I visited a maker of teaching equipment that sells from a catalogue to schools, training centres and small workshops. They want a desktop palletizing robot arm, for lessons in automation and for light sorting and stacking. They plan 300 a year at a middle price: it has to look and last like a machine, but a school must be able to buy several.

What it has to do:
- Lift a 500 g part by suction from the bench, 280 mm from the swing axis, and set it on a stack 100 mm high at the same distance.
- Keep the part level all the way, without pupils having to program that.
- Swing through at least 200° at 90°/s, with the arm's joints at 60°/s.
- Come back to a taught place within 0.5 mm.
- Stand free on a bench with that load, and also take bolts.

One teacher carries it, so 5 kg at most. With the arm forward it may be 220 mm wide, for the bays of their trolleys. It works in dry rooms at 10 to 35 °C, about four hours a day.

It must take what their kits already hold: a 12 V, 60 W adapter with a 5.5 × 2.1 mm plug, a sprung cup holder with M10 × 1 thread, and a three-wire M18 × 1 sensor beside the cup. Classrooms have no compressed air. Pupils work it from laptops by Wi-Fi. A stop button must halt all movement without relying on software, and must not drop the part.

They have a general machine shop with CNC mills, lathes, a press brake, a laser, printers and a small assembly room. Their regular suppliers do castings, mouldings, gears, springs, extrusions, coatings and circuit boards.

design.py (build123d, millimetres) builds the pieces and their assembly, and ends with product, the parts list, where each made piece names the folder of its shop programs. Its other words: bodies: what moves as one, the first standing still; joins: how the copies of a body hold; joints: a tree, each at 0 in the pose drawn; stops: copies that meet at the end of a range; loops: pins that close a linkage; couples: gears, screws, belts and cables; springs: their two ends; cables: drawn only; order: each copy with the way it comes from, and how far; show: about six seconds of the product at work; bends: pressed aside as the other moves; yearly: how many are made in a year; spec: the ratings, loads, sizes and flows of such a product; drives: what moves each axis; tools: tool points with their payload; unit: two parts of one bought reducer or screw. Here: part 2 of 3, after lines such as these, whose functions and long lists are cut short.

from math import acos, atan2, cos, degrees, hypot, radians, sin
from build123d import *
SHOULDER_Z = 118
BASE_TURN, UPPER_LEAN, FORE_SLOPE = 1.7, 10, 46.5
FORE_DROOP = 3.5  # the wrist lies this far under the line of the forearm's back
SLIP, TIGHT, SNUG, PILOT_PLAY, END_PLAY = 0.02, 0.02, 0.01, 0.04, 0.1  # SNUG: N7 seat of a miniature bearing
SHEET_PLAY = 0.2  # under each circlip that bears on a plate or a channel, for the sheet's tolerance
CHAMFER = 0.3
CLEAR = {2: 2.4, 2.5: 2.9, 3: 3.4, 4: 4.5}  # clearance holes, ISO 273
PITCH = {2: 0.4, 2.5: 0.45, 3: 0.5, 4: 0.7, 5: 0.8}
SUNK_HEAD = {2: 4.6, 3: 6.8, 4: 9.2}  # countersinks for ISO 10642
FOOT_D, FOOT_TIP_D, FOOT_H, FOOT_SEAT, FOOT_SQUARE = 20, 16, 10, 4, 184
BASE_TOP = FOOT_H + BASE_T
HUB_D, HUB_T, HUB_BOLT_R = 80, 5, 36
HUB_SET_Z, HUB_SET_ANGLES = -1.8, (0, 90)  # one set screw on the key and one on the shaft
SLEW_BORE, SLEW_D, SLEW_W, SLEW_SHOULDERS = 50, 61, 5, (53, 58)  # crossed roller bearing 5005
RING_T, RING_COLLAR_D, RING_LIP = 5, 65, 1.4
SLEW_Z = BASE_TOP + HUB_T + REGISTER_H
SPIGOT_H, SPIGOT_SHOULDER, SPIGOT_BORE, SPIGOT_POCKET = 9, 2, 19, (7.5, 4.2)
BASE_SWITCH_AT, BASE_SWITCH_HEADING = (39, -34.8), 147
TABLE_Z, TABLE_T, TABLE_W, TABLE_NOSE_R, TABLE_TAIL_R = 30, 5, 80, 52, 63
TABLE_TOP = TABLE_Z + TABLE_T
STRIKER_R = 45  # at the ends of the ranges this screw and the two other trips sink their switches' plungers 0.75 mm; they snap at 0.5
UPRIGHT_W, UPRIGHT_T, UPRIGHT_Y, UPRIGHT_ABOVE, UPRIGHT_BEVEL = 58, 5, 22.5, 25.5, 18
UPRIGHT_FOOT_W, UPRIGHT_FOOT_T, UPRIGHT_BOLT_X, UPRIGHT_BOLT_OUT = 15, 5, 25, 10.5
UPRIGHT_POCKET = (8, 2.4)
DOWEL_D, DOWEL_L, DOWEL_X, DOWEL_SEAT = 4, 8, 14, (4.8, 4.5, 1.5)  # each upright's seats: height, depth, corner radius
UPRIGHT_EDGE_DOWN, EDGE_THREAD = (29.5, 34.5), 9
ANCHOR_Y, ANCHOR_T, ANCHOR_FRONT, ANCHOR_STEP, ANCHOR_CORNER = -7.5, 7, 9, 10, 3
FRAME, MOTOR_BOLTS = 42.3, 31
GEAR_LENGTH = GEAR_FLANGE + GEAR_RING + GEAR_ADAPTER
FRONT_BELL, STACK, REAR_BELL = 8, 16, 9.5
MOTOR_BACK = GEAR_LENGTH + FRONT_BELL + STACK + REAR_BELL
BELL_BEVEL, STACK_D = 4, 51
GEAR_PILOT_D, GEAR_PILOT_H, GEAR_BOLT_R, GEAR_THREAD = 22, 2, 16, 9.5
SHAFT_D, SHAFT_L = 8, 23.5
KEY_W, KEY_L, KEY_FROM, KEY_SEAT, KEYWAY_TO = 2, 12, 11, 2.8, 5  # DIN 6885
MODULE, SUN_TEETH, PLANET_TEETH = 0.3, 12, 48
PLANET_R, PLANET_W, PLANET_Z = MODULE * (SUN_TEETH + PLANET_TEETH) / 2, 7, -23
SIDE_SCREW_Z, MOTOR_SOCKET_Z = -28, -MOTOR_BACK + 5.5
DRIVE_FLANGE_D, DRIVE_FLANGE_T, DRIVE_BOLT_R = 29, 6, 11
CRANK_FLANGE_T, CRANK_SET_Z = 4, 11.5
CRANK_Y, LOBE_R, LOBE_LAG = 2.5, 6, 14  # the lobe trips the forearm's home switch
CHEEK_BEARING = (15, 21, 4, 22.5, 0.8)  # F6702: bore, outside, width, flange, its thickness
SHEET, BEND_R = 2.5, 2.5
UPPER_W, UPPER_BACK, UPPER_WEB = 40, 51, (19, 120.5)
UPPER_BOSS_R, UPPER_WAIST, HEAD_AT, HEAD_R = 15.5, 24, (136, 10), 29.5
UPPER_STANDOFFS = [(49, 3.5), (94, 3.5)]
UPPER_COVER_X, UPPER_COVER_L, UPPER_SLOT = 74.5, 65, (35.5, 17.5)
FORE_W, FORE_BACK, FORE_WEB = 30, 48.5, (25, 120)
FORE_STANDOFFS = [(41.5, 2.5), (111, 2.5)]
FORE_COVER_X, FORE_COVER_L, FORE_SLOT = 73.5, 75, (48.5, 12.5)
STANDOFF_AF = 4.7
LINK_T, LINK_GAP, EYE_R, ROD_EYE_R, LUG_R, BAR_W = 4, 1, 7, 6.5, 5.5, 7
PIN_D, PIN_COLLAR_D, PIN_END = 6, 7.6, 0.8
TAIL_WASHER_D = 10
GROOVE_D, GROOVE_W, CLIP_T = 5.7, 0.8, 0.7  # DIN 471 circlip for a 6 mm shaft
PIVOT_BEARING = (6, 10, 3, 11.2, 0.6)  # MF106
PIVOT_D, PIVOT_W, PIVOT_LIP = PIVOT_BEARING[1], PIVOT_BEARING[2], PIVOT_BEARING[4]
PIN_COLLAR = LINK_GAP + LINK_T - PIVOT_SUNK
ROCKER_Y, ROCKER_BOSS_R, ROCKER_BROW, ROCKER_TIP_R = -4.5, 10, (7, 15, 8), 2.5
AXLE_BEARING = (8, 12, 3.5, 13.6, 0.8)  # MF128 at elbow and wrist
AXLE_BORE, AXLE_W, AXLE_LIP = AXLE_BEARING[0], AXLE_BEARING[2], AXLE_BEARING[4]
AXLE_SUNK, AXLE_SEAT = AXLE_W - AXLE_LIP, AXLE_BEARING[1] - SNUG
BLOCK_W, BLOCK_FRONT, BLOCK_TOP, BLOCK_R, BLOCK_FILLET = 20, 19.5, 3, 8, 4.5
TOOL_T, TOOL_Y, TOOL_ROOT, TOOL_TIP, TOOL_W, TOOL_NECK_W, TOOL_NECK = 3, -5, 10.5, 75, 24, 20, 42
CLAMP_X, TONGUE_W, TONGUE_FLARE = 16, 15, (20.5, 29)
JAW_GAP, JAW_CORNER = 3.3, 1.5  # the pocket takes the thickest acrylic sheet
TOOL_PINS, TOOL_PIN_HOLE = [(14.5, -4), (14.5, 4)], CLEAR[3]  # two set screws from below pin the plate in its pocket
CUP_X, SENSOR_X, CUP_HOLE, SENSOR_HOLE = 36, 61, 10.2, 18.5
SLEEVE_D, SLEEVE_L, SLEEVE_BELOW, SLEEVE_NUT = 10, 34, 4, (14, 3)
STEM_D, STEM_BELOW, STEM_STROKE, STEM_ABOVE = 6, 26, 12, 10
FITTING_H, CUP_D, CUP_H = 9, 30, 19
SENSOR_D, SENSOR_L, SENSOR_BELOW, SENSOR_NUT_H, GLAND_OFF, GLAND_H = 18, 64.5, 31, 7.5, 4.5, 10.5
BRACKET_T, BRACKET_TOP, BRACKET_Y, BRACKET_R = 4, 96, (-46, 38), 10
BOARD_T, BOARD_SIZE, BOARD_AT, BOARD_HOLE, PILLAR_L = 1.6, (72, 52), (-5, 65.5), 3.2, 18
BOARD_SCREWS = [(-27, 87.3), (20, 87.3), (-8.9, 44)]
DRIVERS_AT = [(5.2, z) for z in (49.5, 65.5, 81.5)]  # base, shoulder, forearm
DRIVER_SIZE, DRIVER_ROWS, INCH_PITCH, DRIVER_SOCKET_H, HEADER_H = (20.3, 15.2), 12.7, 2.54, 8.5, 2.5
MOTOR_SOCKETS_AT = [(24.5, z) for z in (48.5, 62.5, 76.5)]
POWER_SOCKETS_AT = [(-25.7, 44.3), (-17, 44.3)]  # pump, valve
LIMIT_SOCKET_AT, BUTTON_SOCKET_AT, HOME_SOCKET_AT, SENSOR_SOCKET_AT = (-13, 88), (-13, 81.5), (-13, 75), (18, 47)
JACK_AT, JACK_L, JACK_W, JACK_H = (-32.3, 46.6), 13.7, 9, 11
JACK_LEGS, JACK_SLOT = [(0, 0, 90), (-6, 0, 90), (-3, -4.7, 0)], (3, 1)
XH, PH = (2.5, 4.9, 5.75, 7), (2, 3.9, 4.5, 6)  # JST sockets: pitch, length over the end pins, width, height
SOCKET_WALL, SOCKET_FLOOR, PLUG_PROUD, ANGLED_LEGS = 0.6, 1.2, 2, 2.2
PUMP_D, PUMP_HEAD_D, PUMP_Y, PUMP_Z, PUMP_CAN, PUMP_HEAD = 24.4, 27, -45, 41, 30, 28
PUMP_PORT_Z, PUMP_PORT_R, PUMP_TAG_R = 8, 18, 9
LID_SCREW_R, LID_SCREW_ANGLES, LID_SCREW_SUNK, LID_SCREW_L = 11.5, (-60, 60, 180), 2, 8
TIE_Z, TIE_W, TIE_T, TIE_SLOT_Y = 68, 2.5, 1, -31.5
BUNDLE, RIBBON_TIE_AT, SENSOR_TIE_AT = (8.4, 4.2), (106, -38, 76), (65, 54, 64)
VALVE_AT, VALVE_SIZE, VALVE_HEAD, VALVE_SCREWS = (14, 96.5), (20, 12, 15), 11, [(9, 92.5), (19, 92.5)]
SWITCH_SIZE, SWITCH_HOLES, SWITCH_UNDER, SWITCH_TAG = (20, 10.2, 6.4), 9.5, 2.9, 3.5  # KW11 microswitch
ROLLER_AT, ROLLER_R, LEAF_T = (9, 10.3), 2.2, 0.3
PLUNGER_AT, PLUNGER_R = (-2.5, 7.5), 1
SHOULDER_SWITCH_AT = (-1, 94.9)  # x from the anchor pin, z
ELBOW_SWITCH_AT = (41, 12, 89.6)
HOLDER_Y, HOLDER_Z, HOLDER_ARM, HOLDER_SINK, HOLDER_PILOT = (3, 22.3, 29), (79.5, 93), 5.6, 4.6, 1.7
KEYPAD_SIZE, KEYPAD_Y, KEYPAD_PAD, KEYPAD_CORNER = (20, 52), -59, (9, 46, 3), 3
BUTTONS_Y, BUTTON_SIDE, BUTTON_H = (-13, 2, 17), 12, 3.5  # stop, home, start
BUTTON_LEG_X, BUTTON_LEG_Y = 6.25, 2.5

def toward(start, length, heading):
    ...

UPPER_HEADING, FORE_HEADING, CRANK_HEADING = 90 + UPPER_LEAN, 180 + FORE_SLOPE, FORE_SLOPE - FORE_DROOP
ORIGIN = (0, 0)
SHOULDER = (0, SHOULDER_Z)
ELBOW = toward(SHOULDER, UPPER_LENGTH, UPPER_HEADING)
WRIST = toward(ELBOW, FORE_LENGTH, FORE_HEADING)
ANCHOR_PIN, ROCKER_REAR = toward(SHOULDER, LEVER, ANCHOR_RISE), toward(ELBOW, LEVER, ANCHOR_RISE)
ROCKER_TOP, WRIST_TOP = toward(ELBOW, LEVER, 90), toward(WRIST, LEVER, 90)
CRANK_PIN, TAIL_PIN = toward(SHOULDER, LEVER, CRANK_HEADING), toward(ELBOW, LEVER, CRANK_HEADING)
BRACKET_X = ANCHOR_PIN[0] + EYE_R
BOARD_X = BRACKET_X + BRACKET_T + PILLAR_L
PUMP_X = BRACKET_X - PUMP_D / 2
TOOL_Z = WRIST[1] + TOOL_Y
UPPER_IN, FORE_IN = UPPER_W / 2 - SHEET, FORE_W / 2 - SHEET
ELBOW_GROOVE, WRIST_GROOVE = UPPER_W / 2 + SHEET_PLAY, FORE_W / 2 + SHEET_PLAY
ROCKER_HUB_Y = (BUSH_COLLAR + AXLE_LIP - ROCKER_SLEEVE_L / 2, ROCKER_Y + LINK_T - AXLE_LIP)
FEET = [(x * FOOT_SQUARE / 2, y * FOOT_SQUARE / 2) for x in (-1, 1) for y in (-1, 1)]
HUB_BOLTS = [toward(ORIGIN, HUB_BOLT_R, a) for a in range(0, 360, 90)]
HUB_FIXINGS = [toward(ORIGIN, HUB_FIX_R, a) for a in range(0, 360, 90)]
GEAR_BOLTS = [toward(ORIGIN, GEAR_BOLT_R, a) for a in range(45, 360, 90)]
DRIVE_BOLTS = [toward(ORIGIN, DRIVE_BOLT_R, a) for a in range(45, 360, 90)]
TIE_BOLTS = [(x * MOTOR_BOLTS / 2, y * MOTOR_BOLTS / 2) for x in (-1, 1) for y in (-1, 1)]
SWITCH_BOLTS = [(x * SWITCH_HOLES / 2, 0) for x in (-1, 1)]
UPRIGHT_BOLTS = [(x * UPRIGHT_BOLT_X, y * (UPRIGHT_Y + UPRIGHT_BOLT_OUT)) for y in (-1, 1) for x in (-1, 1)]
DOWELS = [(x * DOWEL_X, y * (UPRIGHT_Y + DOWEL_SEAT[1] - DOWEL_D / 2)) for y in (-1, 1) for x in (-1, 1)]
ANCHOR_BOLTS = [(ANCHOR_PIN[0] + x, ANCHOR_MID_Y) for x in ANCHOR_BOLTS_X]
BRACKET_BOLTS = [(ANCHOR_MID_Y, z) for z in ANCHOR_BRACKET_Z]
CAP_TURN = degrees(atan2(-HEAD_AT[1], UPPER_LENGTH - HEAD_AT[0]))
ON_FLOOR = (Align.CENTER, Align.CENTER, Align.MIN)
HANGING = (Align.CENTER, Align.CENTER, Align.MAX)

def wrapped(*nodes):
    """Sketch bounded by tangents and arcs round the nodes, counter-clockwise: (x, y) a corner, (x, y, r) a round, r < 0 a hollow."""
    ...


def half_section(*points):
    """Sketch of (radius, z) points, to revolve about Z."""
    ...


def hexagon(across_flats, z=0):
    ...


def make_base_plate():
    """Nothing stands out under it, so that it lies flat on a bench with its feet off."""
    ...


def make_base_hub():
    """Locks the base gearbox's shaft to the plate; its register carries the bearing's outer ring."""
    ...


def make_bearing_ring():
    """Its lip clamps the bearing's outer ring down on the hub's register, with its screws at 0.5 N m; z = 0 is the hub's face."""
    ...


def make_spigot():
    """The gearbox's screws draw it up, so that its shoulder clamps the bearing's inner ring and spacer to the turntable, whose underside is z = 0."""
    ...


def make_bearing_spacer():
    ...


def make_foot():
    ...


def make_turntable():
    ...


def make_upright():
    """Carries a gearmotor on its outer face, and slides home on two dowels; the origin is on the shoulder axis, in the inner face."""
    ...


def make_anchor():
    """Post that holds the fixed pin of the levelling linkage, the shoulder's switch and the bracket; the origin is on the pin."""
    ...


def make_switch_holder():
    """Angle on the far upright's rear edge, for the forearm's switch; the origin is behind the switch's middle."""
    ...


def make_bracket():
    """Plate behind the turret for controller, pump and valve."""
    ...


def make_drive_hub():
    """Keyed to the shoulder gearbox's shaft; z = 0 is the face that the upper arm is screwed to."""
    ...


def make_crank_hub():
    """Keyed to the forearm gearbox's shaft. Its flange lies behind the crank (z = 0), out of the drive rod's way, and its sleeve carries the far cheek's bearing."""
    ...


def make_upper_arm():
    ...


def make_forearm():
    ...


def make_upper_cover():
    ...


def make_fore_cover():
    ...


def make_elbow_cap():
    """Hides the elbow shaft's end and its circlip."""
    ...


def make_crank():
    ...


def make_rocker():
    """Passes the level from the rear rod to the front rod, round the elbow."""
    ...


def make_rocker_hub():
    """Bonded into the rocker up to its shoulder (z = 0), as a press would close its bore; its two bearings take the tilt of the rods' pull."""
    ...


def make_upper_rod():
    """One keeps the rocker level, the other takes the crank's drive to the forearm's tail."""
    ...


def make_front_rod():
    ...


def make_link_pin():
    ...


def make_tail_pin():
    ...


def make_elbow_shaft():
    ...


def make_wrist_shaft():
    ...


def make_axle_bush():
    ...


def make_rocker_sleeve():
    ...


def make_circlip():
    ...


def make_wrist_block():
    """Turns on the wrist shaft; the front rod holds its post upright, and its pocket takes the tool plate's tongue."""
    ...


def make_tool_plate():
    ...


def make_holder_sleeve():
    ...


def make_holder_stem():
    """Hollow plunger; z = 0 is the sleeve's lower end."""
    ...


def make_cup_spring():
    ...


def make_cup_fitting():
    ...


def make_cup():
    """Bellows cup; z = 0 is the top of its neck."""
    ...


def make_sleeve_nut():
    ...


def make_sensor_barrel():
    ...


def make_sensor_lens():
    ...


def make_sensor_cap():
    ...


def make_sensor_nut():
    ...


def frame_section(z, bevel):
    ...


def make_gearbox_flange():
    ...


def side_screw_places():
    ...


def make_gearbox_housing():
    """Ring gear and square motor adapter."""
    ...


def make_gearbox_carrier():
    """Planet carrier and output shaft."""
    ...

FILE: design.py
def make_key(width=KEY_W):
    with BuildPart() as key:
        with BuildSketch(Plane.YZ.offset(KEY_SEAT)):
            with Locations((0, KEY_FROM + KEY_L / 2)):
                SlotOverall(KEY_L, width, rotation=90)
        extrude(amount=KEY_W)
    return key.part


def make_planet():
    with BuildPart() as planet:
        Cylinder(MODULE * PLANET_TEETH / 2 - 0.05, PLANET_W, align=ON_FLOOR)
        Hole(2)
    return planet.part


def make_sun():
    """Sun pinion with the collar that clamps the motor's shaft."""
    r, top = MODULE * SUN_TEETH / 2, PLANET_Z + PLANET_W
    with BuildPart() as sun:
        revolve(half_section((0, top), (r, top), (r, PLANET_Z - 0.5), (6, PLANET_Z - 0.5), (6, -30), (2.5, -30), (2.5, -25), (0, -25)), Axis.Z)
    return sun.part


def inner_bearing(bore, outside, width):
    with BuildPart() as bearing:
        Cylinder(outside / 2, width, align=ON_FLOOR)
        Hole(bore / 2 + SLIP)
    return bearing.part


def make_gearbox_bearing():
    return inner_bearing(SHAFT_D, 19, 6)


def make_motor_bearing():
    return inner_bearing(5, 16, 5)


def make_front_bell():
    z = -GEAR_LENGTH
    with BuildPart() as bell:
        extrude(frame_section(z, BELL_BEVEL), -FRONT_BELL)
        chamfer(bell.faces().sort_by(Axis.Z)[-1].edges(), 0.4)
        with Locations((0, 0, z)):
            Cylinder(GEAR_PILOT_D / 2, 2, align=ON_FLOOR)
        revolve(half_section((0, z + 2), (4, z + 2), (4, z - 1), (8, z - 1), (8, z - 6), (10, z - 6), (10, z - 3), (18.5, z - 3), (18.5, z - FRONT_BELL), (0, z - FRONT_BELL)), Axis.Z, mode=Mode.SUBTRACT)
        with Locations(*TIE_BOLTS):
            Hole(3 / 2)
    return bell.part


def make_stator():
    """Laminated stack with eight poles."""
    z = -GEAR_LENGTH - FRONT_BELL
    with BuildPart() as stator:
        with BuildSketch(Plane.XY.offset(z)):
            Rectangle(FRAME, FRAME)
            Circle(STACK_D / 2, mode=Mode.INTERSECT)
        extrude(amount=-STACK)
        with BuildSketch(Plane.XY.offset(z)):
            Circle(18)
            with PolarLocations(15, 8):
                Rectangle(8, 3.6, mode=Mode.SUBTRACT)
            Circle(11.15)
        extrude(amount=-STACK, mode=Mode.SUBTRACT)
        with Locations(*TIE_BOLTS):
            Hole(3 / 2)
    return stator.part


def make_winding():
    """Eight coils, joined by their end turns."""
    with BuildPart() as winding:
        with Locations((0, 0, -GEAR_LENGTH - FRONT_BELL - STACK / 2)):
            Cylinder(17, STACK + 6)
            Hole(12.5)
            with PolarLocations(15, 8):
                Box(8, 3.6, STACK, mode=Mode.SUBTRACT)
    return winding.part


def make_rear_bell():
    z, top = -MOTOR_BACK, REAR_BELL - MOTOR_BACK
    with BuildPart() as bell:
        extrude(frame_section(z, BELL_BEVEL), REAR_BELL)
        chamfer(bell.faces().sort_by(Axis.Z)[0].edges(), 0.6)
        with Locations((0, 1 - FRAME / 2, z)):
            Box(16, 6, 3, align=(Align.CENTER, Align.MAX, Align.MIN))  # ledge over the socket
        revolve(half_section((0, z), (4.5, z), (4.5, z + 2), (8, z + 2), (8, z + 7), (10, z + 7), (10, z + 4), (18.5, z + 4), (18.5, top), (0, top)), Axis.Z, mode=Mode.SUBTRACT)
        with Locations(Pos(0, 0, z) * Rot(180, 0, 0)), Locations(*TIE_BOLTS):
            CounterBoreHole(3 / 2, 3, 2.4)
    return bell.part


def make_rotor():
    top, low = -GEAR_LENGTH - FRONT_BELL, REAR_BELL - MOTOR_BACK
    with BuildPart() as rotor:
        revolve(half_section((0, -25), (2.5, -25), (2.5, top + 2), (3.5, top + 2), (3.5, top), (11, top), (11, low), (3.5, low), (3.5, low - 2.5), (2.5, low - 2.5),
                             (2.5, 1 - MOTOR_BACK), (0, 1 - MOTOR_BACK)), Axis.Z)
    return rotor.part


def make_tie_screw():
    return cross_screw(3, 26, 5.4, 2.1)


def make_side_screw(recess=True):
    with BuildPart() as screw:
        revolve(half_section((0, 0), (2.9, 0), (1.5, -1.6), (1.5, -6), (0, -6)), Axis.Z)
        if recess:
            add(cross_recess(3), mode=Mode.SUBTRACT)
    return screw.part


# ---------------------------------------------------------------- Bearings, screws and standoffs

def inner_ring(bore, outside, width):
    with BuildPart() as ring:
        Cylinder(bore / 2 + (outside - bore) / 7 + 0.2, width, align=ON_FLOOR)
        Hole(bore / 2)
    return ring.part


def outer_ring(bore, outside, width, flange=0, lip=0):
    """With balls and shields; a flange lies at the upper end."""
    race, r = bore / 2 + (outside - bore) / 7 + 0.25, outside / 2
    shield = r - (outside - bore) / 7
    with BuildPart() as ring:
        revolve(half_section((race, 0.25), (shield, 0.25), (shield, 0), (r - 0.15, 0), (r, 0.15), (r, width), (shield, width), (shield, width - 0.25), (race, width - 0.25)), Axis.Z)
        if flange:
            revolve(half_section((r, width - lip), (flange / 2, width - lip), (flange / 2, width), (r, width)), Axis.Z)
    return ring.part


def cross_recess(d):
    with BuildPart() as cutter:
        with PolarLocations(0, 2, angular_range=180):
            Box(d, d / 4, d / 3, align=HANGING)
    return cutter.part


def shank(d, length):
    tip = 0.12 * d
    return half_section((0, 0), (d / 2, 0), (d / 2, tip - length), (d / 2 - tip, -length), (0, -length))


def cap_screw(d, length):
    head, key = {2.5: (4.5, 2), 3: (5.5, 2.5), 4: (7, 3)}[d]
    with BuildPart() as screw:
        revolve(shank(d, length), Axis.Z)
        Cylinder(head / 2, d, align=ON_FLOOR)
        chamfer(screw.edges().sort_by(Axis.Z)[-1], d / 10)
        extrude(hexagon(key, d), -0.55 * d, mode=Mode.SUBTRACT)
    return screw.part


def button_screw(d, length):
    head, height, key = {3: (5.7, 1.65, 2), 4: (7.6, 2.2, 2.5)}[d]
    with BuildPart() as screw:
        revolve(shank(d, length), Axis.Z)
        with BuildSketch(Plane.XZ):
            with BuildLine():
                Polyline((0.22 * head, height), (0, height), (0, 0), (head / 2, 0), (head / 2, 0.25))
                RadiusArc((0.22 * head, height), (head / 2, 0.25), 0.55 * head)
            make_face()
        revolve(axis=Axis.Z)
        extrude(hexagon(key, height), -0.65 * height, mode=Mode.SUBTRACT)
    return screw.part


def sunk_screw(d, length):
    head, key = 2.24 * d, {2: 1.3, 3: 2, 4: 2.5}[d]
    with BuildPart() as screw:
        revolve(shank(d, length), Axis.Z)
        Cone(d / 2, head / 2, (head - d) / 2, align=HANGING)
        extrude(hexagon(key), -0.4 * d, mode=Mode.SUBTRACT)
    return screw.part


def cross_screw(d, length, head, height):
    with BuildPart() as screw:
        revolve(shank(d, length), Axis.Z)
        Cylinder(head / 2, height, align=ON_FLOOR)
        fillet(screw.edges().sort_by(Axis.Z)[-1], height / 2)
        with Locations((0, 0, height)):
            add(cross_recess(d), mode=Mode.SUBTRACT)
    return screw.part


def set_screw(length):
    with BuildPart() as screw:
        revolve(shank(3, length), Axis.Z)
        extrude(hexagon(1.5), -2, mode=Mode.SUBTRACT)
    return screw.part


def make_lock_nut():
    with BuildPart() as nut:
        extrude(hexagon(5.5), 2.4)
        Hole(3 / 2)
    return nut.part


def make_tail_washer():
    with BuildPart() as washer:
        Cylinder(TAIL_WASHER_D / 2, SHEET_PLAY, align=ON_FLOOR)
        Hole((PIN_D + 0.1) / 2)
    return washer.part


def make_dowel():
    with BuildPart() as dowel:
        Cylinder(DOWEL_D / 2, DOWEL_L, align=ON_FLOOR)
        chamfer(dowel.edges().filter_by(GeomType.CIRCLE), CHAMFER)
    return dowel.part


def standoff(length, stud=0):
    with BuildPart() as part:
        extrude(hexagon(STANDOFF_AF), length)
        with Locations((0, 0, length)):
            Hole(3 / 2, 8)
        if stud:
            revolve(shank(3, stud), Axis.Z)
        else:
            Hole(3 / 2, 8)
    return part.part


# ---------------------------------------------------------------- Electrics

def on_board(at):
    return at[0] - BOARD_AT[0], at[1] - BOARD_AT[1]


def make_controller():
    with BuildPart() as board:
        Box(*BOARD_SIZE, BOARD_T, align=ON_FLOOR)
        with Locations(*map(on_board, BOARD_SCREWS)):
            Hole(BOARD_HOLE / 2)
        with BuildSketch(), Locations(on_board(JACK_AT)):
            for x, y, turn in JACK_LEGS:
                with Locations((x, y)):
                    SlotOverall(*JACK_SLOT, rotation=turn)
        extrude(amount=BOARD_T, mode=Mode.SUBTRACT)
    return board.part


def keypad_outline():
    with BuildSketch() as sketch:
        Rectangle(*KEYPAD_SIZE)
        chamfer(sketch.vertices().group_by(Axis.Y)[0], KEYPAD_CORNER)
    return sketch.sketch


def make_keypad():
    with BuildPart() as board:
        extrude(keypad_outline(), BOARD_T)
    return board.part


def make_foam_pad():
    with BuildPart() as pad:
        Box(*KEYPAD_PAD, align=ON_FLOOR)
    return pad.part


def make_button_body():
    with BuildPart() as body:
        Box(BUTTON_SIDE, BUTTON_SIDE, BUTTON_H, align=ON_FLOOR)
        with Locations((0, 0, BUTTON_H)), GridLocations(9, 9, 2, 2):
            Cylinder(0.8, 0.5, align=ON_FLOOR)
        with GridLocations(1, 2 * BUTTON_LEG_Y, 1, 2):
            add(make_button_legs(), mode=Mode.SUBTRACT)
    return body.part


def make_button_legs():
    """A strip through the switch, bent down to the board on both sides."""
    knee, height = BUTTON_LEG_X + 0.8, BUTTON_H / 2
    with BuildPart() as legs:
        with BuildSketch(Plane.XZ):
            RectangleRounded(2 * knee, 2 * height, 0.8)
            RectangleRounded(2 * (knee - LEAF_T), 2 * (height - LEAF_T), 0.8 - LEAF_T, mode=Mode.SUBTRACT)
            Rectangle(3 * knee, 2 * height, align=(Align.CENTER, Align.MAX), mode=Mode.SUBTRACT)
        extrude(amount=0.5, both=True)
    return legs.part


def make_button_stem():
    with BuildPart() as stem:
        Cylinder(3.5, 1.5, align=ON_FLOOR)
        Box(3.8, 3.8, 3.8, align=ON_FLOOR)
    return stem.part


def make_key_cap():
    with BuildPart() as cap:
        Cylinder(3.2, 3.5, align=ON_FLOOR)
        with Locations((0, 0, 3)):
            Box(10, 10, 2.4, align=ON_FLOOR)
        Box(3.8 - TIGHT, 3.8 - TIGHT, 2.2, align=ON_FLOOR, mode=Mode.SUBTRACT)
    return cap.part


def make_key_lens():
    with BuildPart() as lens:
        Box(BUTTON_SIDE, BUTTON_SIDE, 3.4, align=ON_FLOOR)
        fillet(lens.edges().filter_by(Axis.Z), 0.8)
        Box(10 - TIGHT, 10 - TIGHT, 2.4, align=ON_FLOOR, mode=Mode.SUBTRACT)
    return lens.part


def socket_size(series, pins):
    pitch, ends, width, height = series
    return (pins - 1) * pitch + ends, width, height


def socket(series, pins, angled=False):
    """JST header, open toward +z, with a slot for the plug's key; an angled one lies on its +Y side."""
    length, width, height = socket_size(series, pins)
    with BuildPart() as part:
        Box(length, width, height, align=ON_FLOOR)
        with Locations((0, 0, SOCKET_FLOOR)):
            Box(length - 2 * SOCKET_WALL, width - 2 * SOCKET_WALL, height, align=ON_FLOOR, mode=Mode.SUBTRACT)
        with Locations((0, -width / 2, height / 2)):
            Box(length - 4, width, height, align=ON_FLOOR, mode=Mode.SUBTRACT)
        if angled:
            with Locations((0, 0, 0)), GridLocations(series[0], 1, pins, 1):
                Box(0.6, 0.6, ANGLED_LEGS, align=HANGING)
            with Locations((0, -0.3, -ANGLED_LEGS)), GridLocations(series[0], 1, pins, 1):
                Box(0.6, width / 2 + 0.3, 0.6, align=(Align.CENTER, Align.MIN, Align.CENTER))
    return part.part


def plug(series, pins):
    length, width, height = socket_size(series, pins)
    with BuildPart() as part:
        with Locations((0, 0, SOCKET_FLOOR)):
            Box(length - 2 * SOCKET_WALL + TIGHT, width - 2 * SOCKET_WALL, height - SOCKET_FLOOR + PLUG_PROUD, align=ON_FLOOR)
        with Locations((0, -width / 4, height / 2 + 0.5)):
            Box(length - 4.2, width / 2, height / 2, align=ON_FLOOR)  # key
        with Locations((0, 0, height + PLUG_PROUD)):
            Box(length, width - 2 * SOCKET_WALL, 0.8, align=HANGING)  # finger grip
    return part.part


def make_jack():
    """5.5 x 2.1 mm barrel jack, open toward -X; the origin is on its centre-pin leg."""
    with BuildPart() as jack:
        with BuildSketch(Plane.YZ.offset(0.7)):
            add(wrapped((-JACK_W / 2, 0), (JACK_W / 2, 0), (0, 6.5, JACK_W / 2 - 0.4)))
        extrude(amount=-JACK_L)
        with Locations((-JACK_L, 0, 0)):
            Box(3.5, JACK_W, JACK_H, align=(Align.MIN, Align.CENTER, Align.MIN))
        with BuildSketch(Plane.YZ.offset(-JACK_L)):
            with Locations((0, 6.5)):
                Circle(3.15)
                Circle(1, mode=Mode.SUBTRACT)
        extrude(amount=9.5, mode=Mode.SUBTRACT)
    return jack.part


def make_driver_socket():
    with BuildPart() as strip:
        Box(8 * INCH_PITCH, INCH_PITCH, DRIVER_SOCKET_H, align=ON_FLOOR)
        with Locations((0, 0, DRIVER_SOCKET_H)), GridLocations(INCH_PITCH, 1, 8, 1):
            Hole(0.4, 6.5)
    return strip.part


def make_driver_header():
    with BuildPart() as strip:
        Box(8 * INCH_PITCH, INCH_PITCH, HEADER_H, align=ON_FLOOR)
        with GridLocations(INCH_PITCH, 1, 8, 1):
            Cylinder(0.4, 6, align=HANGING)
    return strip.part


def make_driver_board():
    with BuildPart() as board:
        Box(*DRIVER_SIZE, BOARD_T, align=ON_FLOOR)
        with Locations((-6, 0, BOARD_T)), GridLocations(3, 2.4, 2, 4):
            Box(2, 1.2, 0.7, align=ON_FLOOR)
    return board.part


def make_driver_chip():
    with BuildPart() as chip:
        Box(5, 5, 0.9, align=ON_FLOOR)
    return chip.part


def make_driver_trimmer():
    with BuildPart() as trimmer:
        Cylinder(1.7, 1.5, align=ON_FLOOR)
        with Locations((0, 0, 1.5)):
            add(cross_recess(2), mode=Mode.SUBTRACT)
    return trimmer.part


def make_driver_pins():
    with BuildPart() as pins:
        Box(7 * INCH_PITCH, 0.3, 0.1, align=ON_FLOOR)
        with GridLocations(INCH_PITCH, 1, 8, 1):
            Cone(0.85, 0.3, 1.4, align=ON_FLOOR)
    return pins.part


def make_switch_body():
    """The origin lies midway between its two holes; the lever is on the +Y side."""
    length, height, thickness = SWITCH_SIZE
    with BuildPart() as body:
        with Locations((0, -SWITCH_UNDER)):
            Box(length, height, thickness, align=(Align.CENTER, Align.MIN, Align.MIN))
        with Locations((0, -SWITCH_UNDER, thickness / 2)), GridLocations(8, 1, 3, 1):
            Box(0.6, SWITCH_TAG, 3, align=(Align.CENTER, Align.MAX, Align.CENTER))
        with Locations((*PLUNGER_AT, thickness / 2)):
            Cylinder(PLUNGER_R, 3)
        with Locations(*SWITCH_BOLTS):
            Hole(CLEAR[2] / 2)
        add(make_switch_lever(), mode=Mode.SUBTRACT)
    return body.part


def make_switch_lever():
    top, (x, y) = SWITCH_SIZE[1] - SWITCH_UNDER, ROLLER_AT
    with BuildPart() as lever:
        with BuildSketch(Plane.XY.offset(SWITCH_SIZE[2] / 2)):
            Polygon((-9, top - 4), (-8.5, top - 4), (-8.5, top + 0.25), (x - ROLLER_R + LEAF_T, y - LEAF_T), (x - ROLLER_R + LEAF_T, y + 0.1), (x - ROLLER_R, y), (-9, top + 0.5), align=None)
            with BuildSketch(mode=Mode.PRIVATE) as bow:
                with Locations(ROLLER_AT):
                    Circle(ROLLER_R)
                    Circle(ROLLER_R - LEAF_T, mode=Mode.SUBTRACT)
                    Rectangle(3 * ROLLER_R, 2 * ROLLER_R, align=(Align.CENTER, Align.MAX), mode=Mode.SUBTRACT)
            add(bow.sketch)
        extrude(amount=2, both=True)
    return lever.part


def make_pump_motor():
    with BuildPart() as motor:
        Cylinder(PUMP_D / 2, PUMP_CAN, align=ON_FLOOR)
        fillet(motor.edges().sort_by(Axis.Z)[0], 1)
        Cylinder(3.2, 0.8, align=HANGING)
        with Locations(toward(ORIGIN, PUMP_TAG_R, -15), toward(ORIGIN, PUMP_TAG_R, 195)):
            Box(2, 0.5, 3, align=HANGING)
    return motor.part


def make_pump_head():
    """Diaphragm head: suction barb at the side, exhaust on top."""
    r, big, h = PUMP_D / 2, PUMP_HEAD_D / 2, PUMP_HEAD
    with BuildPart() as head:
        revolve(half_section((0, 0), (r, 0), (r, 12), (big, 17), (big, h - 8), (big - 0.4, h - 8), (big - 0.4, h - 7.4), (big, h - 7.4), (big, h - 1), (big - 1, h),
                             (2.2, h), (2.2, h + 8), (1.2, h + 8), (1.2, h - 2), (0, h - 2)), Axis.Z)
        with Locations(Pos(0, 0, PUMP_PORT_Z) * Rot(0, 90, 0)):
            Cylinder(2.15, PUMP_PORT_R, align=ON_FLOOR)
        with Locations(*[(*toward(ORIGIN, LID_SCREW_R, a), h) for a in LID_SCREW_ANGLES]):
            CounterBoreHole(2 / 2, 2.2, LID_SCREW_SUNK, LID_SCREW_SUNK + LID_SCREW_L + 1)
    return head.part


def make_pump_tie():
    """Round the pump and through the bracket's slot; the origin is on the pump's axis."""
    r, slot, edge = PUMP_D / 2, TIE_SLOT_Y - BRACKET_T / 2 - PUMP_Y, BRACKET_Y[0] - PUMP_Y
    back = r + BRACKET_T
    loop = lambda grow: wrapped((0, 0, r + grow), (back - 0.1, edge + 0.1, grow + 0.15), (back - 0.1, slot - 0.1, grow + 0.15), (r + 0.1, slot - 0.1, grow + 0.15))
    with BuildPart() as tie:
        extrude(loop(TIE_T), TIE_W / 2, both=True)
        with Locations(Rot(0, 0, -35) * Pos(r + 2.6, 0, 0)):
            Box(4.4, 4.6, 4.6)
        extrude(loop(0), TIE_W, both=True, mode=Mode.SUBTRACT)
    return tie.part


def make_harness_tie():
    """Drawn up round a bundle of wires that runs along Z."""
    with BuildPart() as tie:
        with BuildSketch():
            SlotOverall(BUNDLE[0] + 2 * TIE_T, BUNDLE[1] + 2 * TIE_T)
            SlotOverall(*BUNDLE, mode=Mode.SUBTRACT)
        extrude(amount=TIE_W / 2, both=True)
        with Locations((BUNDLE[0] / 2 + 0.5, 0)):
            Box(3.5, 4, 4, align=(Align.MIN, Align.CENTER, Align.CENTER))
    return tie.part


def make_valve_frame():
    """Yoke of the solenoid, on the bracket (z = 0), with the pump's barb toward -X."""
    length, height, depth = VALVE_SIZE
    with BuildPart() as frame:
        Box(length, height, depth, align=ON_FLOOR)
        with Locations((0, 0, depth / 2 + 0.5)):
            Box(length - 2.4, height, depth - 3.4, mode=Mode.SUBTRACT)
        with Locations(Pos(-length / 2, 0, depth / 2) * Rot(0, -90, 0)):
            Cylinder(1.5, 6, align=ON_FLOOR)
        with Locations(*[(y - VALVE_AT[0], z - VALVE_AT[1]) for y, z in VALVE_SCREWS]):
            Hole(2 / 2, 2.2)
    return frame.part


def make_valve_coil():
    with BuildPart() as coil:
        with Locations(Pos(0, 0, VALVE_SIZE[2] / 2 + 0.5) * Rot(0, 90, 0)):
            Cylinder(5.5, VALVE_SIZE[0] - 2.4)
    return coil.part


def make_valve_head():
    """With the cup's barb on top and the vent at its end."""
    with BuildPart() as head:
        Box(VALVE_HEAD - 3, 11, 13, align=(Align.MIN, Align.CENTER, Align.CENTER))
        fillet(head.edges().filter_by(Axis.X), 3)
        with Locations(Rot(0, 90, 0)):
            Cylinder(4, VALVE_HEAD, align=ON_FLOOR)
            Cylinder(1.5, VALVE_HEAD + 3, align=ON_FLOOR)
        with Locations(Pos(4, 0, 0) * Rot(-90, 0, 0)):
            Cylinder(2, 10, align=ON_FLOOR)
    return head.part


# ---------------------------------------------------------------- Places

def point(at, y=0):
    return [at[0], y, at[1]]


def way(heading):
    return [cos(radians(heading)), 0, sin(radians(heading))]


def link(at, heading, y=0, side=1):
    """A frame on a pivot: X along the heading, Z along the pivot toward side * y."""
    return Plane(point(at, y), x_dir=way(heading), z_dir=(0, side, 0)).location


def lift(z):
    return Pos(0, 0, z)


FLIP = Rot(180, 0, 0)
AT_BASE = Rot(0, 0, BASE_TURN)
AT_UPPER, AT_FORE = link(SHOULDER, UPPER_HEADING), link(ELBOW, FORE_HEADING - FORE_DROOP)
AT_CRANK, AT_WRIST = link(SHOULDER, CRANK_HEADING, CRANK_Y), link(WRIST, 180)
AT_UPRIGHTS = [link(SHOULDER, 0, -UPRIGHT_Y, -1), link(SHOULDER, 180, UPRIGHT_Y)]
AT_ANCHOR = link(ANCHOR_PIN, 0, ANCHOR_Y, -1)
AT_BASE_HUB, AT_DRIVE_HUB = AT_BASE * lift(BASE_TOP), AT_UPPER * lift(-UPPER_IN)
# Gearmotors in the order base, shoulder, forearm; each output stands with its key in its hub's keyway.
AT_MOTORS = [Plane((0, 0, TABLE_TOP), x_dir=(0, 1, 0), z_dir=(0, 0, -1)).location * Rot(0, 0, 180),
             link(SHOULDER, 180, -UPRIGHT_Y - UPRIGHT_T), link(SHOULDER, 0, UPRIGHT_Y + UPRIGHT_T, -1)]

AT_OUTPUTS = [AT_BASE * lift(TABLE_TOP) * FLIP, link(SHOULDER, UPPER_HEADING, -UPRIGHT_Y - UPRIGHT_T), link(SHOULDER, CRANK_HEADING, UPRIGHT_Y + UPRIGHT_T, -1)]
AT_MOTOR_SOCKETS = [motor * Pos(0, -FRAME / 2, MOTOR_SOCKET_Z) * Rot(90, 0, 0) * Rot(0, 0, 180) for motor in AT_MOTORS]
# Rod pins: on the face of the plate that carries them, Z toward the rod.
AT_PINS = [link(ANCHOR_PIN, 250, ANCHOR_Y - ANCHOR_T + LINK_T), link(ROCKER_REAR, 200, ROCKER_Y, -1), link(ROCKER_TOP, 140, ROCKER_Y + LINK_T),
           link(WRIST_TOP, 90, ROCKER_Y + LINK_T), link(CRANK_PIN, 90, CRANK_Y + LINK_T), link(TAIL_PIN, 110, FORE_IN, -1)]
PIN_PLATES = [LINK_T] * 5 + [SHEET]
CLIP_PLAY = (GROOVE_W - CLIP_T) / 2
AT_BEARINGS = [pin * lift(PIN_COLLAR) for pin in AT_PINS]
# Axle bearings, near and far: in the forearm, in the wrist block, in the rocker's hub.
AT_AXLE_BEARINGS = [link(at, 0, y - side * AXLE_SUNK, side) for at, faces in ((ELBOW, (-FORE_W / 2, FORE_W / 2)), (WRIST, (-BLOCK_W / 2, BLOCK_W / 2)), (ELBOW, ROCKER_HUB_Y))
                    for side, y in zip((-1, 1), faces)]
AT_BUSHES = [bearing * lift(AXLE_W) for bearing in AT_AXLE_BEARINGS[:5]]
AT_CLIPS = [*[pin * lift(-plate - SHEET_PLAY - CLIP_PLAY) * FLIP for pin, plate in zip(AT_PINS, PIN_PLATES)], *[pin * lift(PIN_COLLAR + PIVOT_W + CLIP_PLAY) for pin in AT_PINS],
            *[link(ELBOW, 90, side * (ELBOW_GROOVE + CLIP_PLAY), side) for side in (-1, 1)],
            link(WRIST, 180, -WRIST_GROOVE - CLIP_PLAY, -1), link(WRIST, 90, WRIST_GROOVE + CLIP_PLAY)]
AT_CHEEK_BEARING = AT_UPPER * lift(UPPER_W / 2 + CHEEK_BEARING[4] - CHEEK_BEARING[2])
AT_CUP, AT_SENSOR = Pos(WRIST[0] - CUP_X, 0, TOOL_Z), Pos(WRIST[0] - SENSOR_X, 0, TOOL_Z)
AT_SLEEVE, AT_BARREL = AT_CUP * lift(-SLEEVE_BELOW), AT_SENSOR * lift(-SENSOR_BELOW)
AT_SWITCHES = [AT_BASE * Pos(*BASE_SWITCH_AT, BASE_TOP) * Rot(0, 0, BASE_SWITCH_HEADING),
               link((ANCHOR_PIN[0] + SHOULDER_SWITCH_AT[0], SHOULDER_SWITCH_AT[1]), 180, ANCHOR_Y - ANCHOR_T - SWITCH_SIZE[2]),
               Plane(ELBOW_SWITCH_AT, x_dir=(0, -1, 0), z_dir=(-1, 0, 0)).location]
AT_KEYPAD = Pos(0, KEYPAD_Y, SHOULDER_Z + FRAME / 2 + KEYPAD_PAD[2])
AT_BUTTONS = [AT_KEYPAD * Pos(0, y, BOARD_T) for y in BUTTONS_Y]
AT_PUMP = Pos(PUMP_X, PUMP_Y, PUMP_Z)
AT_TIES = [Plane(RIBBON_TIE_AT, x_dir=(0, 0, 1), z_dir=(3, 2.8, 0)).location, Plane(SENSOR_TIE_AT, x_dir=(0, 1, 0), z_dir=(0, 0, 1)).location]


def rear(x, at=ORIGIN):
    """A frame on a face behind the turret, Z toward the rear."""
    return Plane((x, *at), x_dir=(0, 1, 0), z_dir=(1, 0, 0)).location


def on_controller(at):
    return rear(BOARD_X + BOARD_T, at)


AT_VALVE = rear(BRACKET_X + BRACKET_T, VALVE_AT)
AT_DRIVERS = [on_controller(at) * lift(DRIVER_SOCKET_H + HEADER_H) for at in DRIVERS_AT]
AT_ROWS = [driver * Pos(0, side * DRIVER_ROWS / 2) for driver in AT_DRIVERS for side in (-1, 1)]
AT_DRIVE_SOCKETS = [on_controller(at) * Pos(ANGLED_LEGS, 0, XH[2] / 2) * Rot(0, 90, 0) * Rot(0, 0, -90) for at in MOTOR_SOCKETS_AT]
AT_POWER_SOCKETS = [on_controller(at) * Pos(0, -0.5) for at in POWER_SOCKETS_AT]
AT_LIMIT_SOCKET, AT_BUTTON_SOCKET, AT_HOME_SOCKET = (on_controller(at) * Pos(0, -0.5) for at in (LIMIT_SOCKET_AT, BUTTON_SOCKET_AT, HOME_SOCKET_AT))
AT_SENSOR_SOCKET = on_controller(SENSOR_SOCKET_AT) * Rot(0, 0, 90) * Pos(0, -0.5)

if __name__ == "__main__":
    foot, upright, dowel, link_pin, circlip, elbow_cap = make_foot(), make_upright(), make_dowel(), make_link_pin(), make_circlip(), make_elbow_cap()
    upper_rod, axle_bush, sleeve_nut, sensor_nut, set_3x6 = make_upper_rod(), make_axle_bush(), make_sleeve_nut(), make_sensor_nut(), set_screw(6)
    flange, housing, carrier, key, planet, sun = make_gearbox_flange(), make_gearbox_housing(), make_gearbox_carrier(), make_key(), make_planet(), make_sun()
    front_bell, stator, winding, rear_bell, rotor = make_front_bell(), make_stator(), make_winding(), make_rear_bell(), make_rotor()
    gearbox_bearing, motor_bearing, tie_screw, side_screw = make_gearbox_bearing(), make_motor_bearing(), make_tie_screw(), make_side_screw()
    pivot_inner, pivot_outer = inner_ring(*PIVOT_BEARING[:3]), outer_ring(*PIVOT_BEARING)
    axle_inner, axle_outer = inner_ring(*AXLE_BEARING[:3]), outer_ring(*AXLE_BEARING)
    upper_standoff, fore_standoff, pillar = standoff(2 * UPPER_IN), standoff(2 * FORE_IN), standoff(PILLAR_L, BRACKET_T)
    switch_body, switch_lever, harness_tie = make_switch_body(), make_switch_lever(), make_harness_tie()
    button_body, button_legs, button_stem, key_cap, key_lens = make_button_body(), make_button_legs(), make_button_stem(), make_key_cap(), make_key_lens()
    driver_socket, driver_header, driver_board = make_driver_socket(), make_driver_header(), make_driver_board()
    driver_chip, driver_trimmer, driver_pins = make_driver_chip(), make_driver_trimmer(), make_driver_pins()
    ph6_socket, ph6_plug, xh4_socket, xh4_plug, xh2_socket, xh2_plug = socket(PH, 6), plug(PH, 6), socket(XH, 4, True), plug(XH, 4), socket(XH, 2), plug(XH, 2)
    cap_3x6, cap_3x8, cap_3x10, cap_3x16, cap_4x16, cap_2_5x20 = cap_screw(3, 6), cap_screw(3, 8), cap_screw(3, 10), cap_screw(3, 16), cap_screw(4, 16), cap_screw(2.5, 20)
    button_3x8, button_4x10, sunk_2x6, sunk_3x12, sunk_4x10 = button_screw(3, 8), button_screw(4, 10), sunk_screw(2, 6), sunk_screw(3, 12), sunk_screw(4, 10)
    pan_4x8, pan_2x10, tapping, lid_screw = cross_screw(4, 8, 8, 3.1), cross_screw(2, 10, 4, 1.6), cross_screw(2.2, 12, 4.2, 1.8), cross_screw(2, LID_SCREW_L, 3.6, 1.4)
    hub_top, spigot_seat = BASE_TOP + HUB_T + RING_T, TABLE_Z - SPIGOT_H + SPIGOT_POCKET[1]
    hub_sunk = FOOT_H + (SUNK_HEAD[4] - 2.24 * 4) / 2
    holder_seat = ELBOW_SWITCH_AT[0] + HOLDER_ARM - HOLDER_SINK
    fitting_z = -STEM_BELOW - FITTING_H

    assembly = Compound(children=[
        AT_BASE * lift(FOOT_H) * make_base_plate(),  # Base plate-1
        *[AT_BASE * Pos(x, y, FOOT_H) * foot for x, y in FEET],  # Foot
        *[AT_BASE * Pos(x, y, FOOT_H - FOOT_SEAT) * FLIP * pan_4x8 for x, y in FEET],  # Foot screw
        AT_BASE_HUB * make_base_hub(),  # Base hub-1
        *[AT_BASE * Pos(x, y, hub_sunk) * FLIP * sunk_4x10 for x, y in HUB_FIXINGS],  # Base hub screw
        *[AT_BASE_HUB * Rot(0, 0, a) * Pos(r + 6, 0, HUB_SET_Z) * Rot(0, 90, 0) * set_3x6 for a, r in zip(HUB_SET_ANGLES, (KEY_SEAT + KEY_W, SHAFT_D / 2))],  # Base set screw
        AT_BASE * lift(BASE_TOP + HUB_T) * make_bearing_ring(),  # Bearing ring-1
        *[AT_BASE * Pos(x, y, hub_top) * cap_3x8 for x, y in HUB_BOLTS],  # Bearing ring screw
        lift(SLEW_Z) * outer_ring(SLEW_BORE, SLEW_D, SLEW_W),  # Turntable bearing outer-1
        lift(SLEW_Z) * inner_ring(SLEW_BORE, SLEW_D, SLEW_W),  # Turntable bearing inner-1
        lift(SLEW_Z + SLEW_W) * make_bearing_spacer(),  # Bearing spacer-1
        lift(TABLE_Z) * make_turntable(),  # Turntable-1
        lift(TABLE_Z) * make_spigot(),  # Spigot-1
        *[Pos(x, y, spigot_seat) * FLIP * cap_4x16 for x, y in GEAR_BOLTS],  # Spigot screw
        Pos(-STRIKER_R, 0, hub_top - RING_T) * FLIP * cap_3x16,  # Striker screw-1
        Pos(-STRIKER_R, 0, TABLE_Z) * FLIP * make_lock_nut(),  # Striker nut-1
        *[Pos(x, y, TABLE_Z) * dowel for x, y in DOWELS],  # Dowel
        *[place * upright for place in AT_UPRIGHTS],  # Upright
        *[Pos(x, y, TABLE_TOP + UPRIGHT_FOOT_T) * cap_3x10 for x, y in UPRIGHT_BOLTS],  # Upright screw
        *[place * Pos(x, y, UPRIGHT_POCKET[1]) * FLIP * button_4x10 for place in AT_UPRIGHTS for x, y in GEAR_BOLTS],  # Gearbox screw
        AT_ANCHOR * make_anchor(),  # Anchor-1
        *[Pos(x, y, TABLE_Z) * FLIP * sunk_3x12 for x, y in ANCHOR_BOLTS],  # Anchor screw

        *[motor * flange for motor in AT_MOTORS],  # Gearbox flange
        *[motor * housing for motor in AT_MOTORS],  # Gearbox housing
        *[motor * lift(z) * gearbox_bearing for motor in AT_MOTORS for z in (-4, -12)],  # Gearbox bearing
        *[motor * place * side_screw for motor in AT_MOTORS for place in side_screw_places()],  # Adapter screw
        *[output * carrier for output in AT_OUTPUTS],  # Planet carrier
        *[output * Pos(*toward(ORIGIN, PLANET_R, a), PLANET_Z) * planet for output in AT_OUTPUTS for a in (0, 120, 240)],  # Planet
        *[output * key for output in AT_OUTPUTS],  # Key
        *[motor * sun for motor in AT_MOTORS],  # Sun pinion
        *[motor * rotor for motor in AT_MOTORS],  # Motor rotor
        *[motor * front_bell for motor in AT_MOTORS],  # Motor front bell
        *[motor * stator for motor in AT_MOTORS],  # Motor stator
        *[motor * winding for motor in AT_MOTORS],  # Motor winding
        *[motor * rear_bell for motor in AT_MOTORS],  # Motor rear bell
        *[motor * lift(z) * motor_bearing for motor in AT_MOTORS for z in (-GEAR_LENGTH - 6, 2 - MOTOR_BACK)],  # Motor bearing
        *[motor * Pos(x, y, 2.4 - MOTOR_BACK) * FLIP * tie_screw for motor in AT_MOTORS for x, y in TIE_BOLTS],  # Motor screw
        *[place * ph6_socket for place in AT_MOTOR_SOCKETS],  # Motor socket
        *[place * ph6_plug for place in AT_MOTOR_SOCKETS],  # Motor plug

        AT_DRIVE_HUB * make_drive_hub(),  # Drive hub-1
        AT_CRANK * make_crank_hub(),  # Crank hub-1
        *[hub * Pos(x, y, -under) * FLIP * button_3x8 for hub, under in ((AT_DRIVE_HUB, SHEET), (AT_CRANK, CRANK_FLANGE_T)) for x, y in DRIVE_BOLTS],  # Drive hub screw
        AT_DRIVE_HUB * Pos(0, -SHAFT_D / 2 - 8, DRIVE_FLANGE_T / 2) * Rot(90, 0, 0) * set_screw(8),  # Drive set screw-1
        AT_CRANK * Pos(0, -SHAFT_D / 2 - 4, CRANK_SET_Z) * Rot(90, 0, 0) * set_screw(4),  # Crank set screw-1
        AT_CRANK * make_crank(),  # Crank-1
        AT_CHEEK_BEARING * outer_ring(*CHEEK_BEARING),  # Shoulder bearing outer-1
        AT_CHEEK_BEARING * inner_ring(*CHEEK_BEARING[:3]),  # Shoulder bearing inner-1
        AT_UPPER * make_upper_arm(),  # Upper arm-1
        *[AT_UPPER * Pos(x, y, -UPPER_IN) * Rot(0, 0, 15) * upper_standoff for x, y in UPPER_STANDOFFS],  # Upper standoff
        *[AT_UPPER * Pos(x, y) * turn * lift(UPPER_W / 2) * button_3x8 for turn in (FLIP, Rot()) for x, y in UPPER_STANDOFFS],  # Standoff screw
        AT_UPPER * Pos(UPPER_COVER_X, UPPER_BACK) * Rot(-90, 0, 0) * make_upper_cover(),  # Upper cover-1
        *[AT_UPPER * Pos(*HEAD_AT) * Rot(0, 0, CAP_TURN) * turn * lift(UPPER_W / 2) * elbow_cap for turn in (FLIP, Rot())],  # Elbow cap
        link(ELBOW, 0) * make_elbow_shaft(),  # Elbow shaft-1
        *[place * axle_inner for place in AT_AXLE_BEARINGS],  # Axle bearing inner
        *[place * axle_outer for place in AT_AXLE_BEARINGS],  # Axle bearing outer
        *[place * axle_bush for place in AT_BUSHES[:-1]],  # Axle bush
        AT_BUSHES[-1] * make_rocker_sleeve(),  # Rocker sleeve-1
        AT_FORE * make_forearm(),  # Forearm-1
        *[AT_FORE * Pos(x, y, -FORE_IN) * Rot(0, 0, 30) * fore_standoff for x, y in FORE_STANDOFFS],  # Forearm standoff
        *[AT_FORE * Pos(x, y) * turn * lift(FORE_W / 2) * button_3x8 for turn in (FLIP, Rot()) for x, y in FORE_STANDOFFS],  # Standoff screw
        AT_FORE * Pos(FORE_COVER_X, FORE_BACK) * Rot(-90, 0, 0) * make_fore_cover(),  # Forearm cover-1
        link(WRIST, 0) * make_wrist_shaft(),  # Wrist shaft-1
        link(ELBOW, 180, ROCKER_Y) * make_rocker(),  # Rocker-1
        link(ELBOW, 180, ROCKER_Y) * make_rocker_hub(),  # Rocker hub-1
        link(ANCHOR_PIN, UPPER_HEADING, ROCKER_Y - LINK_GAP - LINK_T) * upper_rod,  # Upper rod-1
        link(ROCKER_TOP, FORE_HEADING, ROCKER_Y + LINK_T + LINK_GAP) * make_front_rod(),  # Front level rod-1
        link(CRANK_PIN, UPPER_HEADING, CRANK_Y + LINK_T + LINK_GAP) * upper_rod,  # Upper rod-2
        *[place * link_pin for place in AT_PINS[:-1]],  # Link pin
        AT_PINS[-1] * make_tail_pin(),  # Tail pin-1
        AT_PINS[-1] * lift(-SHEET) * FLIP * make_tail_washer(),  # Tail washer-1
        *[place * pivot_inner for place in AT_BEARINGS],  # Pivot bearing inner
        *[place * pivot_outer for place in AT_BEARINGS],  # Pivot bearing outer
        *[place * circlip for place in AT_CLIPS],  # Circlip

        AT_WRIST * make_wrist_block(),  # Wrist block-1
        Pos(WRIST[0], 0, TOOL_Z) * Rot(0, 0, 180) * make_tool_plate(),  # Tool plate-1
        Pos(WRIST[0] - CLAMP_X, 0, TOOL_Z + TOOL_T + 8) * cap_3x8,  # Clamp screw-1
        *[Pos(WRIST[0] - x, y, TOOL_Z + JAW_GAP - 6) * FLIP * set_3x6 for x, y in TOOL_PINS],  # Tool set screw
        AT_SLEEVE * make_holder_sleeve(),  # Cup holder sleeve-1
        AT_SLEEVE * make_holder_stem(),  # Cup holder stem-1
        *[AT_CUP * lift(z) * sleeve_nut for z in (-SLEEVE_NUT[1], TOOL_T)],  # Cup holder nut
        AT_SLEEVE * lift(-STEM_BELOW) * make_cup_spring(),  # Cup spring-1
        AT_SLEEVE * lift(fitting_z) * make_cup_fitting(),  # Cup fitting-1
        AT_SLEEVE * lift(fitting_z) * make_cup(),  # Suction cup-1
        AT_BARREL * make_sensor_barrel(),  # Sensor barrel-1
        AT_BARREL * make_sensor_lens(),  # Sensor lens-1
        AT_BARREL * lift(SENSOR_L) * make_sensor_cap(),  # Sensor cap-1
        *[AT_SENSOR * place * sensor_nut for place in (FLIP, lift(TOOL_T))],  # Sensor nut

        *[place * switch_body for place in AT_SWITCHES],  # Limit switch
        *[place * switch_lever for place in AT_SWITCHES],  # Switch lever
        *[AT_SWITCHES[0] * Pos(x, y, SWITCH_SIZE[2]) * pan_2x10 for x, y in SWITCH_BOLTS],  # Switch screw
        *[AT_SWITCHES[1] * Pos(x, y) * FLIP * pan_2x10 for x, y in SWITCH_BOLTS],  # Switch screw
        *[AT_SWITCHES[2] * Pos(x, y, SWITCH_SIZE[2]) * tapping for x, y in SWITCH_BOLTS],  # Switch tapping screw
        Pos(*ELBOW_SWITCH_AT) * make_switch_holder(),  # Switch holder-1
        *[rear(holder_seat, (UPRIGHT_Y + UPRIGHT_T / 2, SHOULDER_Z - down)) * cap_2_5x20 for down in UPRIGHT_EDGE_DOWN],  # Holder screw
        rear(BRACKET_X) * make_bracket(),  # Bracket-1
        *[rear(BRACKET_X + BRACKET_T, at) * cap_3x10 for at in BRACKET_BOLTS],  # Bracket screw
        *[rear(BRACKET_X + BRACKET_T, at) * pillar for at in BOARD_SCREWS],  # Board pillar
        AT_PUMP * make_pump_motor(),  # Pump motor-1
        AT_PUMP * lift(PUMP_CAN) * make_pump_head(),  # Pump head-1
        *[AT_PUMP * Pos(*toward(ORIGIN, LID_SCREW_R, a), PUMP_CAN + PUMP_HEAD - LID_SCREW_SUNK) * lid_screw for a in LID_SCREW_ANGLES],  # Lid screw
        Pos(PUMP_X, PUMP_Y, TIE_Z) * make_pump_tie(),  # Pump tie-1
        *[place * harness_tie for place in AT_TIES],  # Harness tie
        AT_VALVE * make_valve_frame(),  # Valve frame-1
        AT_VALVE * make_valve_coil(),  # Valve coil-1
        AT_VALVE * Pos(VALVE_SIZE[0] / 2, 0, VALVE_SIZE[2] / 2) * make_valve_head(),  # Valve head-1
        *[rear(BRACKET_X, at) * FLIP * sunk_2x6 for at in VALVE_SCREWS],  # Valve screw
        rear(BOARD_X, BOARD_AT) * make_controller(),  # Controller board-1
        *[on_controller(at) * cap_3x6 for at in BOARD_SCREWS],  # Board screw
        on_controller(JACK_AT) * make_jack(),  # Power jack-1
        *[row * lift(-HEADER_H - DRIVER_SOCKET_H) * driver_socket for row in AT_ROWS],  # Driver socket
        *[row * lift(-HEADER_H) * driver_header for row in AT_ROWS],  # Driver header
        *[row * lift(BOARD_T) * driver_pins for row in AT_ROWS],  # Driver pins
        *[place * driver_board for place in AT_DRIVERS],  # Stepper driver
        *[place * Pos(0.5, 0, BOARD_T) * driver_chip for place in AT_DRIVERS],  # Driver chip
        *[place * Pos(6.5, 0, BOARD_T) * driver_trimmer for place in AT_DRIVERS],  # Driver trimmer
        *[place * xh4_socket for place in AT_DRIVE_SOCKETS],  # Drive socket
        *[place * xh4_plug for place in AT_DRIVE_SOCKETS],  # Drive plug
        *[place * xh2_socket for place in AT_POWER_SOCKETS],  # Output socket
        *[place * xh2_plug for place in AT_POWER_SOCKETS],  # Output plug
        AT_LIMIT_SOCKET * socket(PH, 4),  # Limit socket-1
        AT_LIMIT_SOCKET * plug(PH, 4),  # Limit plug-1
        AT_BUTTON_SOCKET * ph6_socket,  # Keypad socket-1
        AT_BUTTON_SOCKET * ph6_plug,  # Keypad plug-1
        AT_HOME_SOCKET * socket(PH, 2),  # Home socket-1
        AT_HOME_SOCKET * plug(PH, 2),  # Home plug-1
        AT_SENSOR_SOCKET * socket(PH, 3),  # Sensor socket-1
        AT_SENSOR_SOCKET * plug(PH, 3),  # Sensor plug-1
        AT_KEYPAD * lift(-KEYPAD_PAD[2]) * make_foam_pad(),  # Foam pad-1
        AT_KEYPAD * make_keypad(),  # Keypad board-1
        *[place * button_body for place in AT_BUTTONS],  # Button switch
        *[place * Pos(0, side * BUTTON_LEG_Y) * button_legs for place in AT_BUTTONS for side in (-1, 1)],  # Button legs
        *[place * lift(BUTTON_H) * button_stem for place in AT_BUTTONS],  # Button stem
        AT_BUTTONS[0] * lift(BUTTON_H + 1.6) * key_cap,  # Red key cap-1
        AT_BUTTONS[1] * lift(BUTTON_H + 1.6) * key_cap,  # Yellow key cap-1
        AT_BUTTONS[2] * lift(BUTTON_H + 1.6) * key_cap,  # Green key cap-1
        *[place * lift(BUTTON_H + 4.6) * key_lens for place in AT_BUTTONS],  # Key lens
    ])


# ---------------------------------------------------------------- Product

def each(name, last, first=1):
    return [f"{name}-{n}" for n in range(first, last + 1)]


def share(name, count, unit):
    """The copies that belong to one of several equal units, counted from 0."""
    return each(name, count * (unit + 1), count * unit + 1)


def made(folder, material="aluminium 6061-T6", finish="#29292b anodised aluminium", **more):
    return {"folder": folder, "material": material, "finish": finish, **more}


def bought(name, finish, material, grams, **more):
    return {"bought": name, "finish": finish, "material": material, "grams": grams, **more}


def screw(size, finish="stainless steel"):
    return {"bought": size, "finish": finish}


def thread(d, start, end, male=False, pitch=None, at=ORIGIN):
    return {"male": male, "d": d, "pitch": pitch or PITCH[d], "from": [*at, start], "to": [*at, end]}


def put(copies, source=None, travel=30, **more):
    step = {"put": [copies] if isinstance(copies, str) else copies, **more}
    return {**step, "from": list(source), "travel": travel} if source else step


def moved(copies, *moves):
    """Put in by several straight moves, each (direction, length), counted from its place outward."""
    return put(copies, path=[[length * v for v in direction] for direction, length in moves])


def group(name, *steps):
    return {"group": name, "steps": list(steps)}


def where(frame, *at):
    return list((frame * Pos(*at)).position)


def axis(frame):
    return list(Plane(frame).z_dir)


GEARMOTOR = "NEMA 17 stepper gearmotor 4.83 V 0.84 A, planetary gearbox 10:1"
CASE_PARTS = {"Gearbox flange": 1, "Gearbox housing": 1, "Gearbox bearing": 2, "Adapter screw": 4, "Motor front bell": 1, "Motor stator": 1,
              "Motor winding": 1, "Motor rear bell": 1, "Motor bearing": 2, "Motor screw": 4, "Motor socket": 1}
OUTPUT_PARTS = {"Planet carrier": 1, "Planet": 3}
ROTOR_PARTS = {"Motor rotor": 1, "Sun pinion": 1}
BUTTON_PARTS = {"Button switch": 1, "Button legs": 2, "Button stem": 1}
DRIVER_PARTS = {"Stepper driver": 1, "Driver header": 2, "Driver pins": 2, "Driver chip": 1, "Driver trimmer": 1}
SLEW_BEARING = "crossed roller bearing RAU5005 50x61x5, preloaded"
DRIVER = "A4988 stepper driver module 35 V 2 A"
SENSOR = "photoelectric sensor E3F-DS30C4, M18, 6-36 V NPN"
PUMP, VALVE = "diaphragm vacuum pump 370, 12 V 4 W", "three-way solenoid air valve 12 V 2 W"
HOLDER, SWITCH, BUTTON = "sprung suction cup holder M10x1, 12 mm stroke", "lever microswitch KW11 5 A", "tactile push button 12 x 12"
BLACK, WHITE, STEEL, BRASS = "#202022 plastic", "#f2efe4 plastic", "stainless steel", "brass C360"
BLACK_STEEL = "free-cutting steel 11SMnPb30", "blackened steel"
UP, DOWN, NEAR, FAR, FRONT, REAR = (0, 0, 1), (0, 0, -1), (0, -1, 0), (0, 1, 0), (-1, 0, 0), (1, 0, 0)


def parts(table, unit):
    return [copy for name, count in table.items() for copy in share(name, count, unit)]


def gearmotor(unit):
    return parts({**CASE_PARTS, **OUTPUT_PARTS, **ROTOR_PARTS}, unit)


def output(unit):
    return [*parts(OUTPUT_PARTS, unit), f"Key-{unit + 1}"]


PINS = [*each("Link pin", 5), "Tail pin-1"]
PIN_SEATS = ["Anchor-1", "Rocker-1", "Rocker-1", "Wrist block-1", "Crank-1", "Forearm-1"]
BEARING_SEATS = [*["Upper rod-1"] * 2, *["Front level rod-1"] * 2, *["Upper rod-2"] * 2]
AXLE_SEATS = [*["Forearm-1"] * 2, *["Wrist block-1"] * 2, *["Rocker hub-1"] * 2]
BUSHES = [*each("Axle bush", 4), *["Rocker sleeve-1"] * 2]
CLIP_SEATS = [*PINS, *PINS, *["Elbow shaft-1"] * 2, *["Wrist shaft-1"] * 2]
SOCKETS = [*each("Drive socket", 3), *each("Output socket", 2), "Limit socket-1", "Keypad socket-1", "Home socket-1", "Sensor socket-1"]
PUMP_PARTS = ["Pump motor-1", "Pump head-1", *each("Lid screw", 3)]
KEY_CAPS = ["Red key cap-1", "Yellow key cap-1", "Green key cap-1"]


def pivot(n):
    """A rod pin with all that stands still on it."""
    return [PINS[n - 1], f"Circlip-{n}", f"Circlip-{n + len(PINS)}", f"Pivot bearing inner-{n}"]


def bearing_in(n):
    return put([f"Pivot bearing inner-{n}", f"Pivot bearing outer-{n}"], axis(AT_BEARINGS[n - 1]), 6)
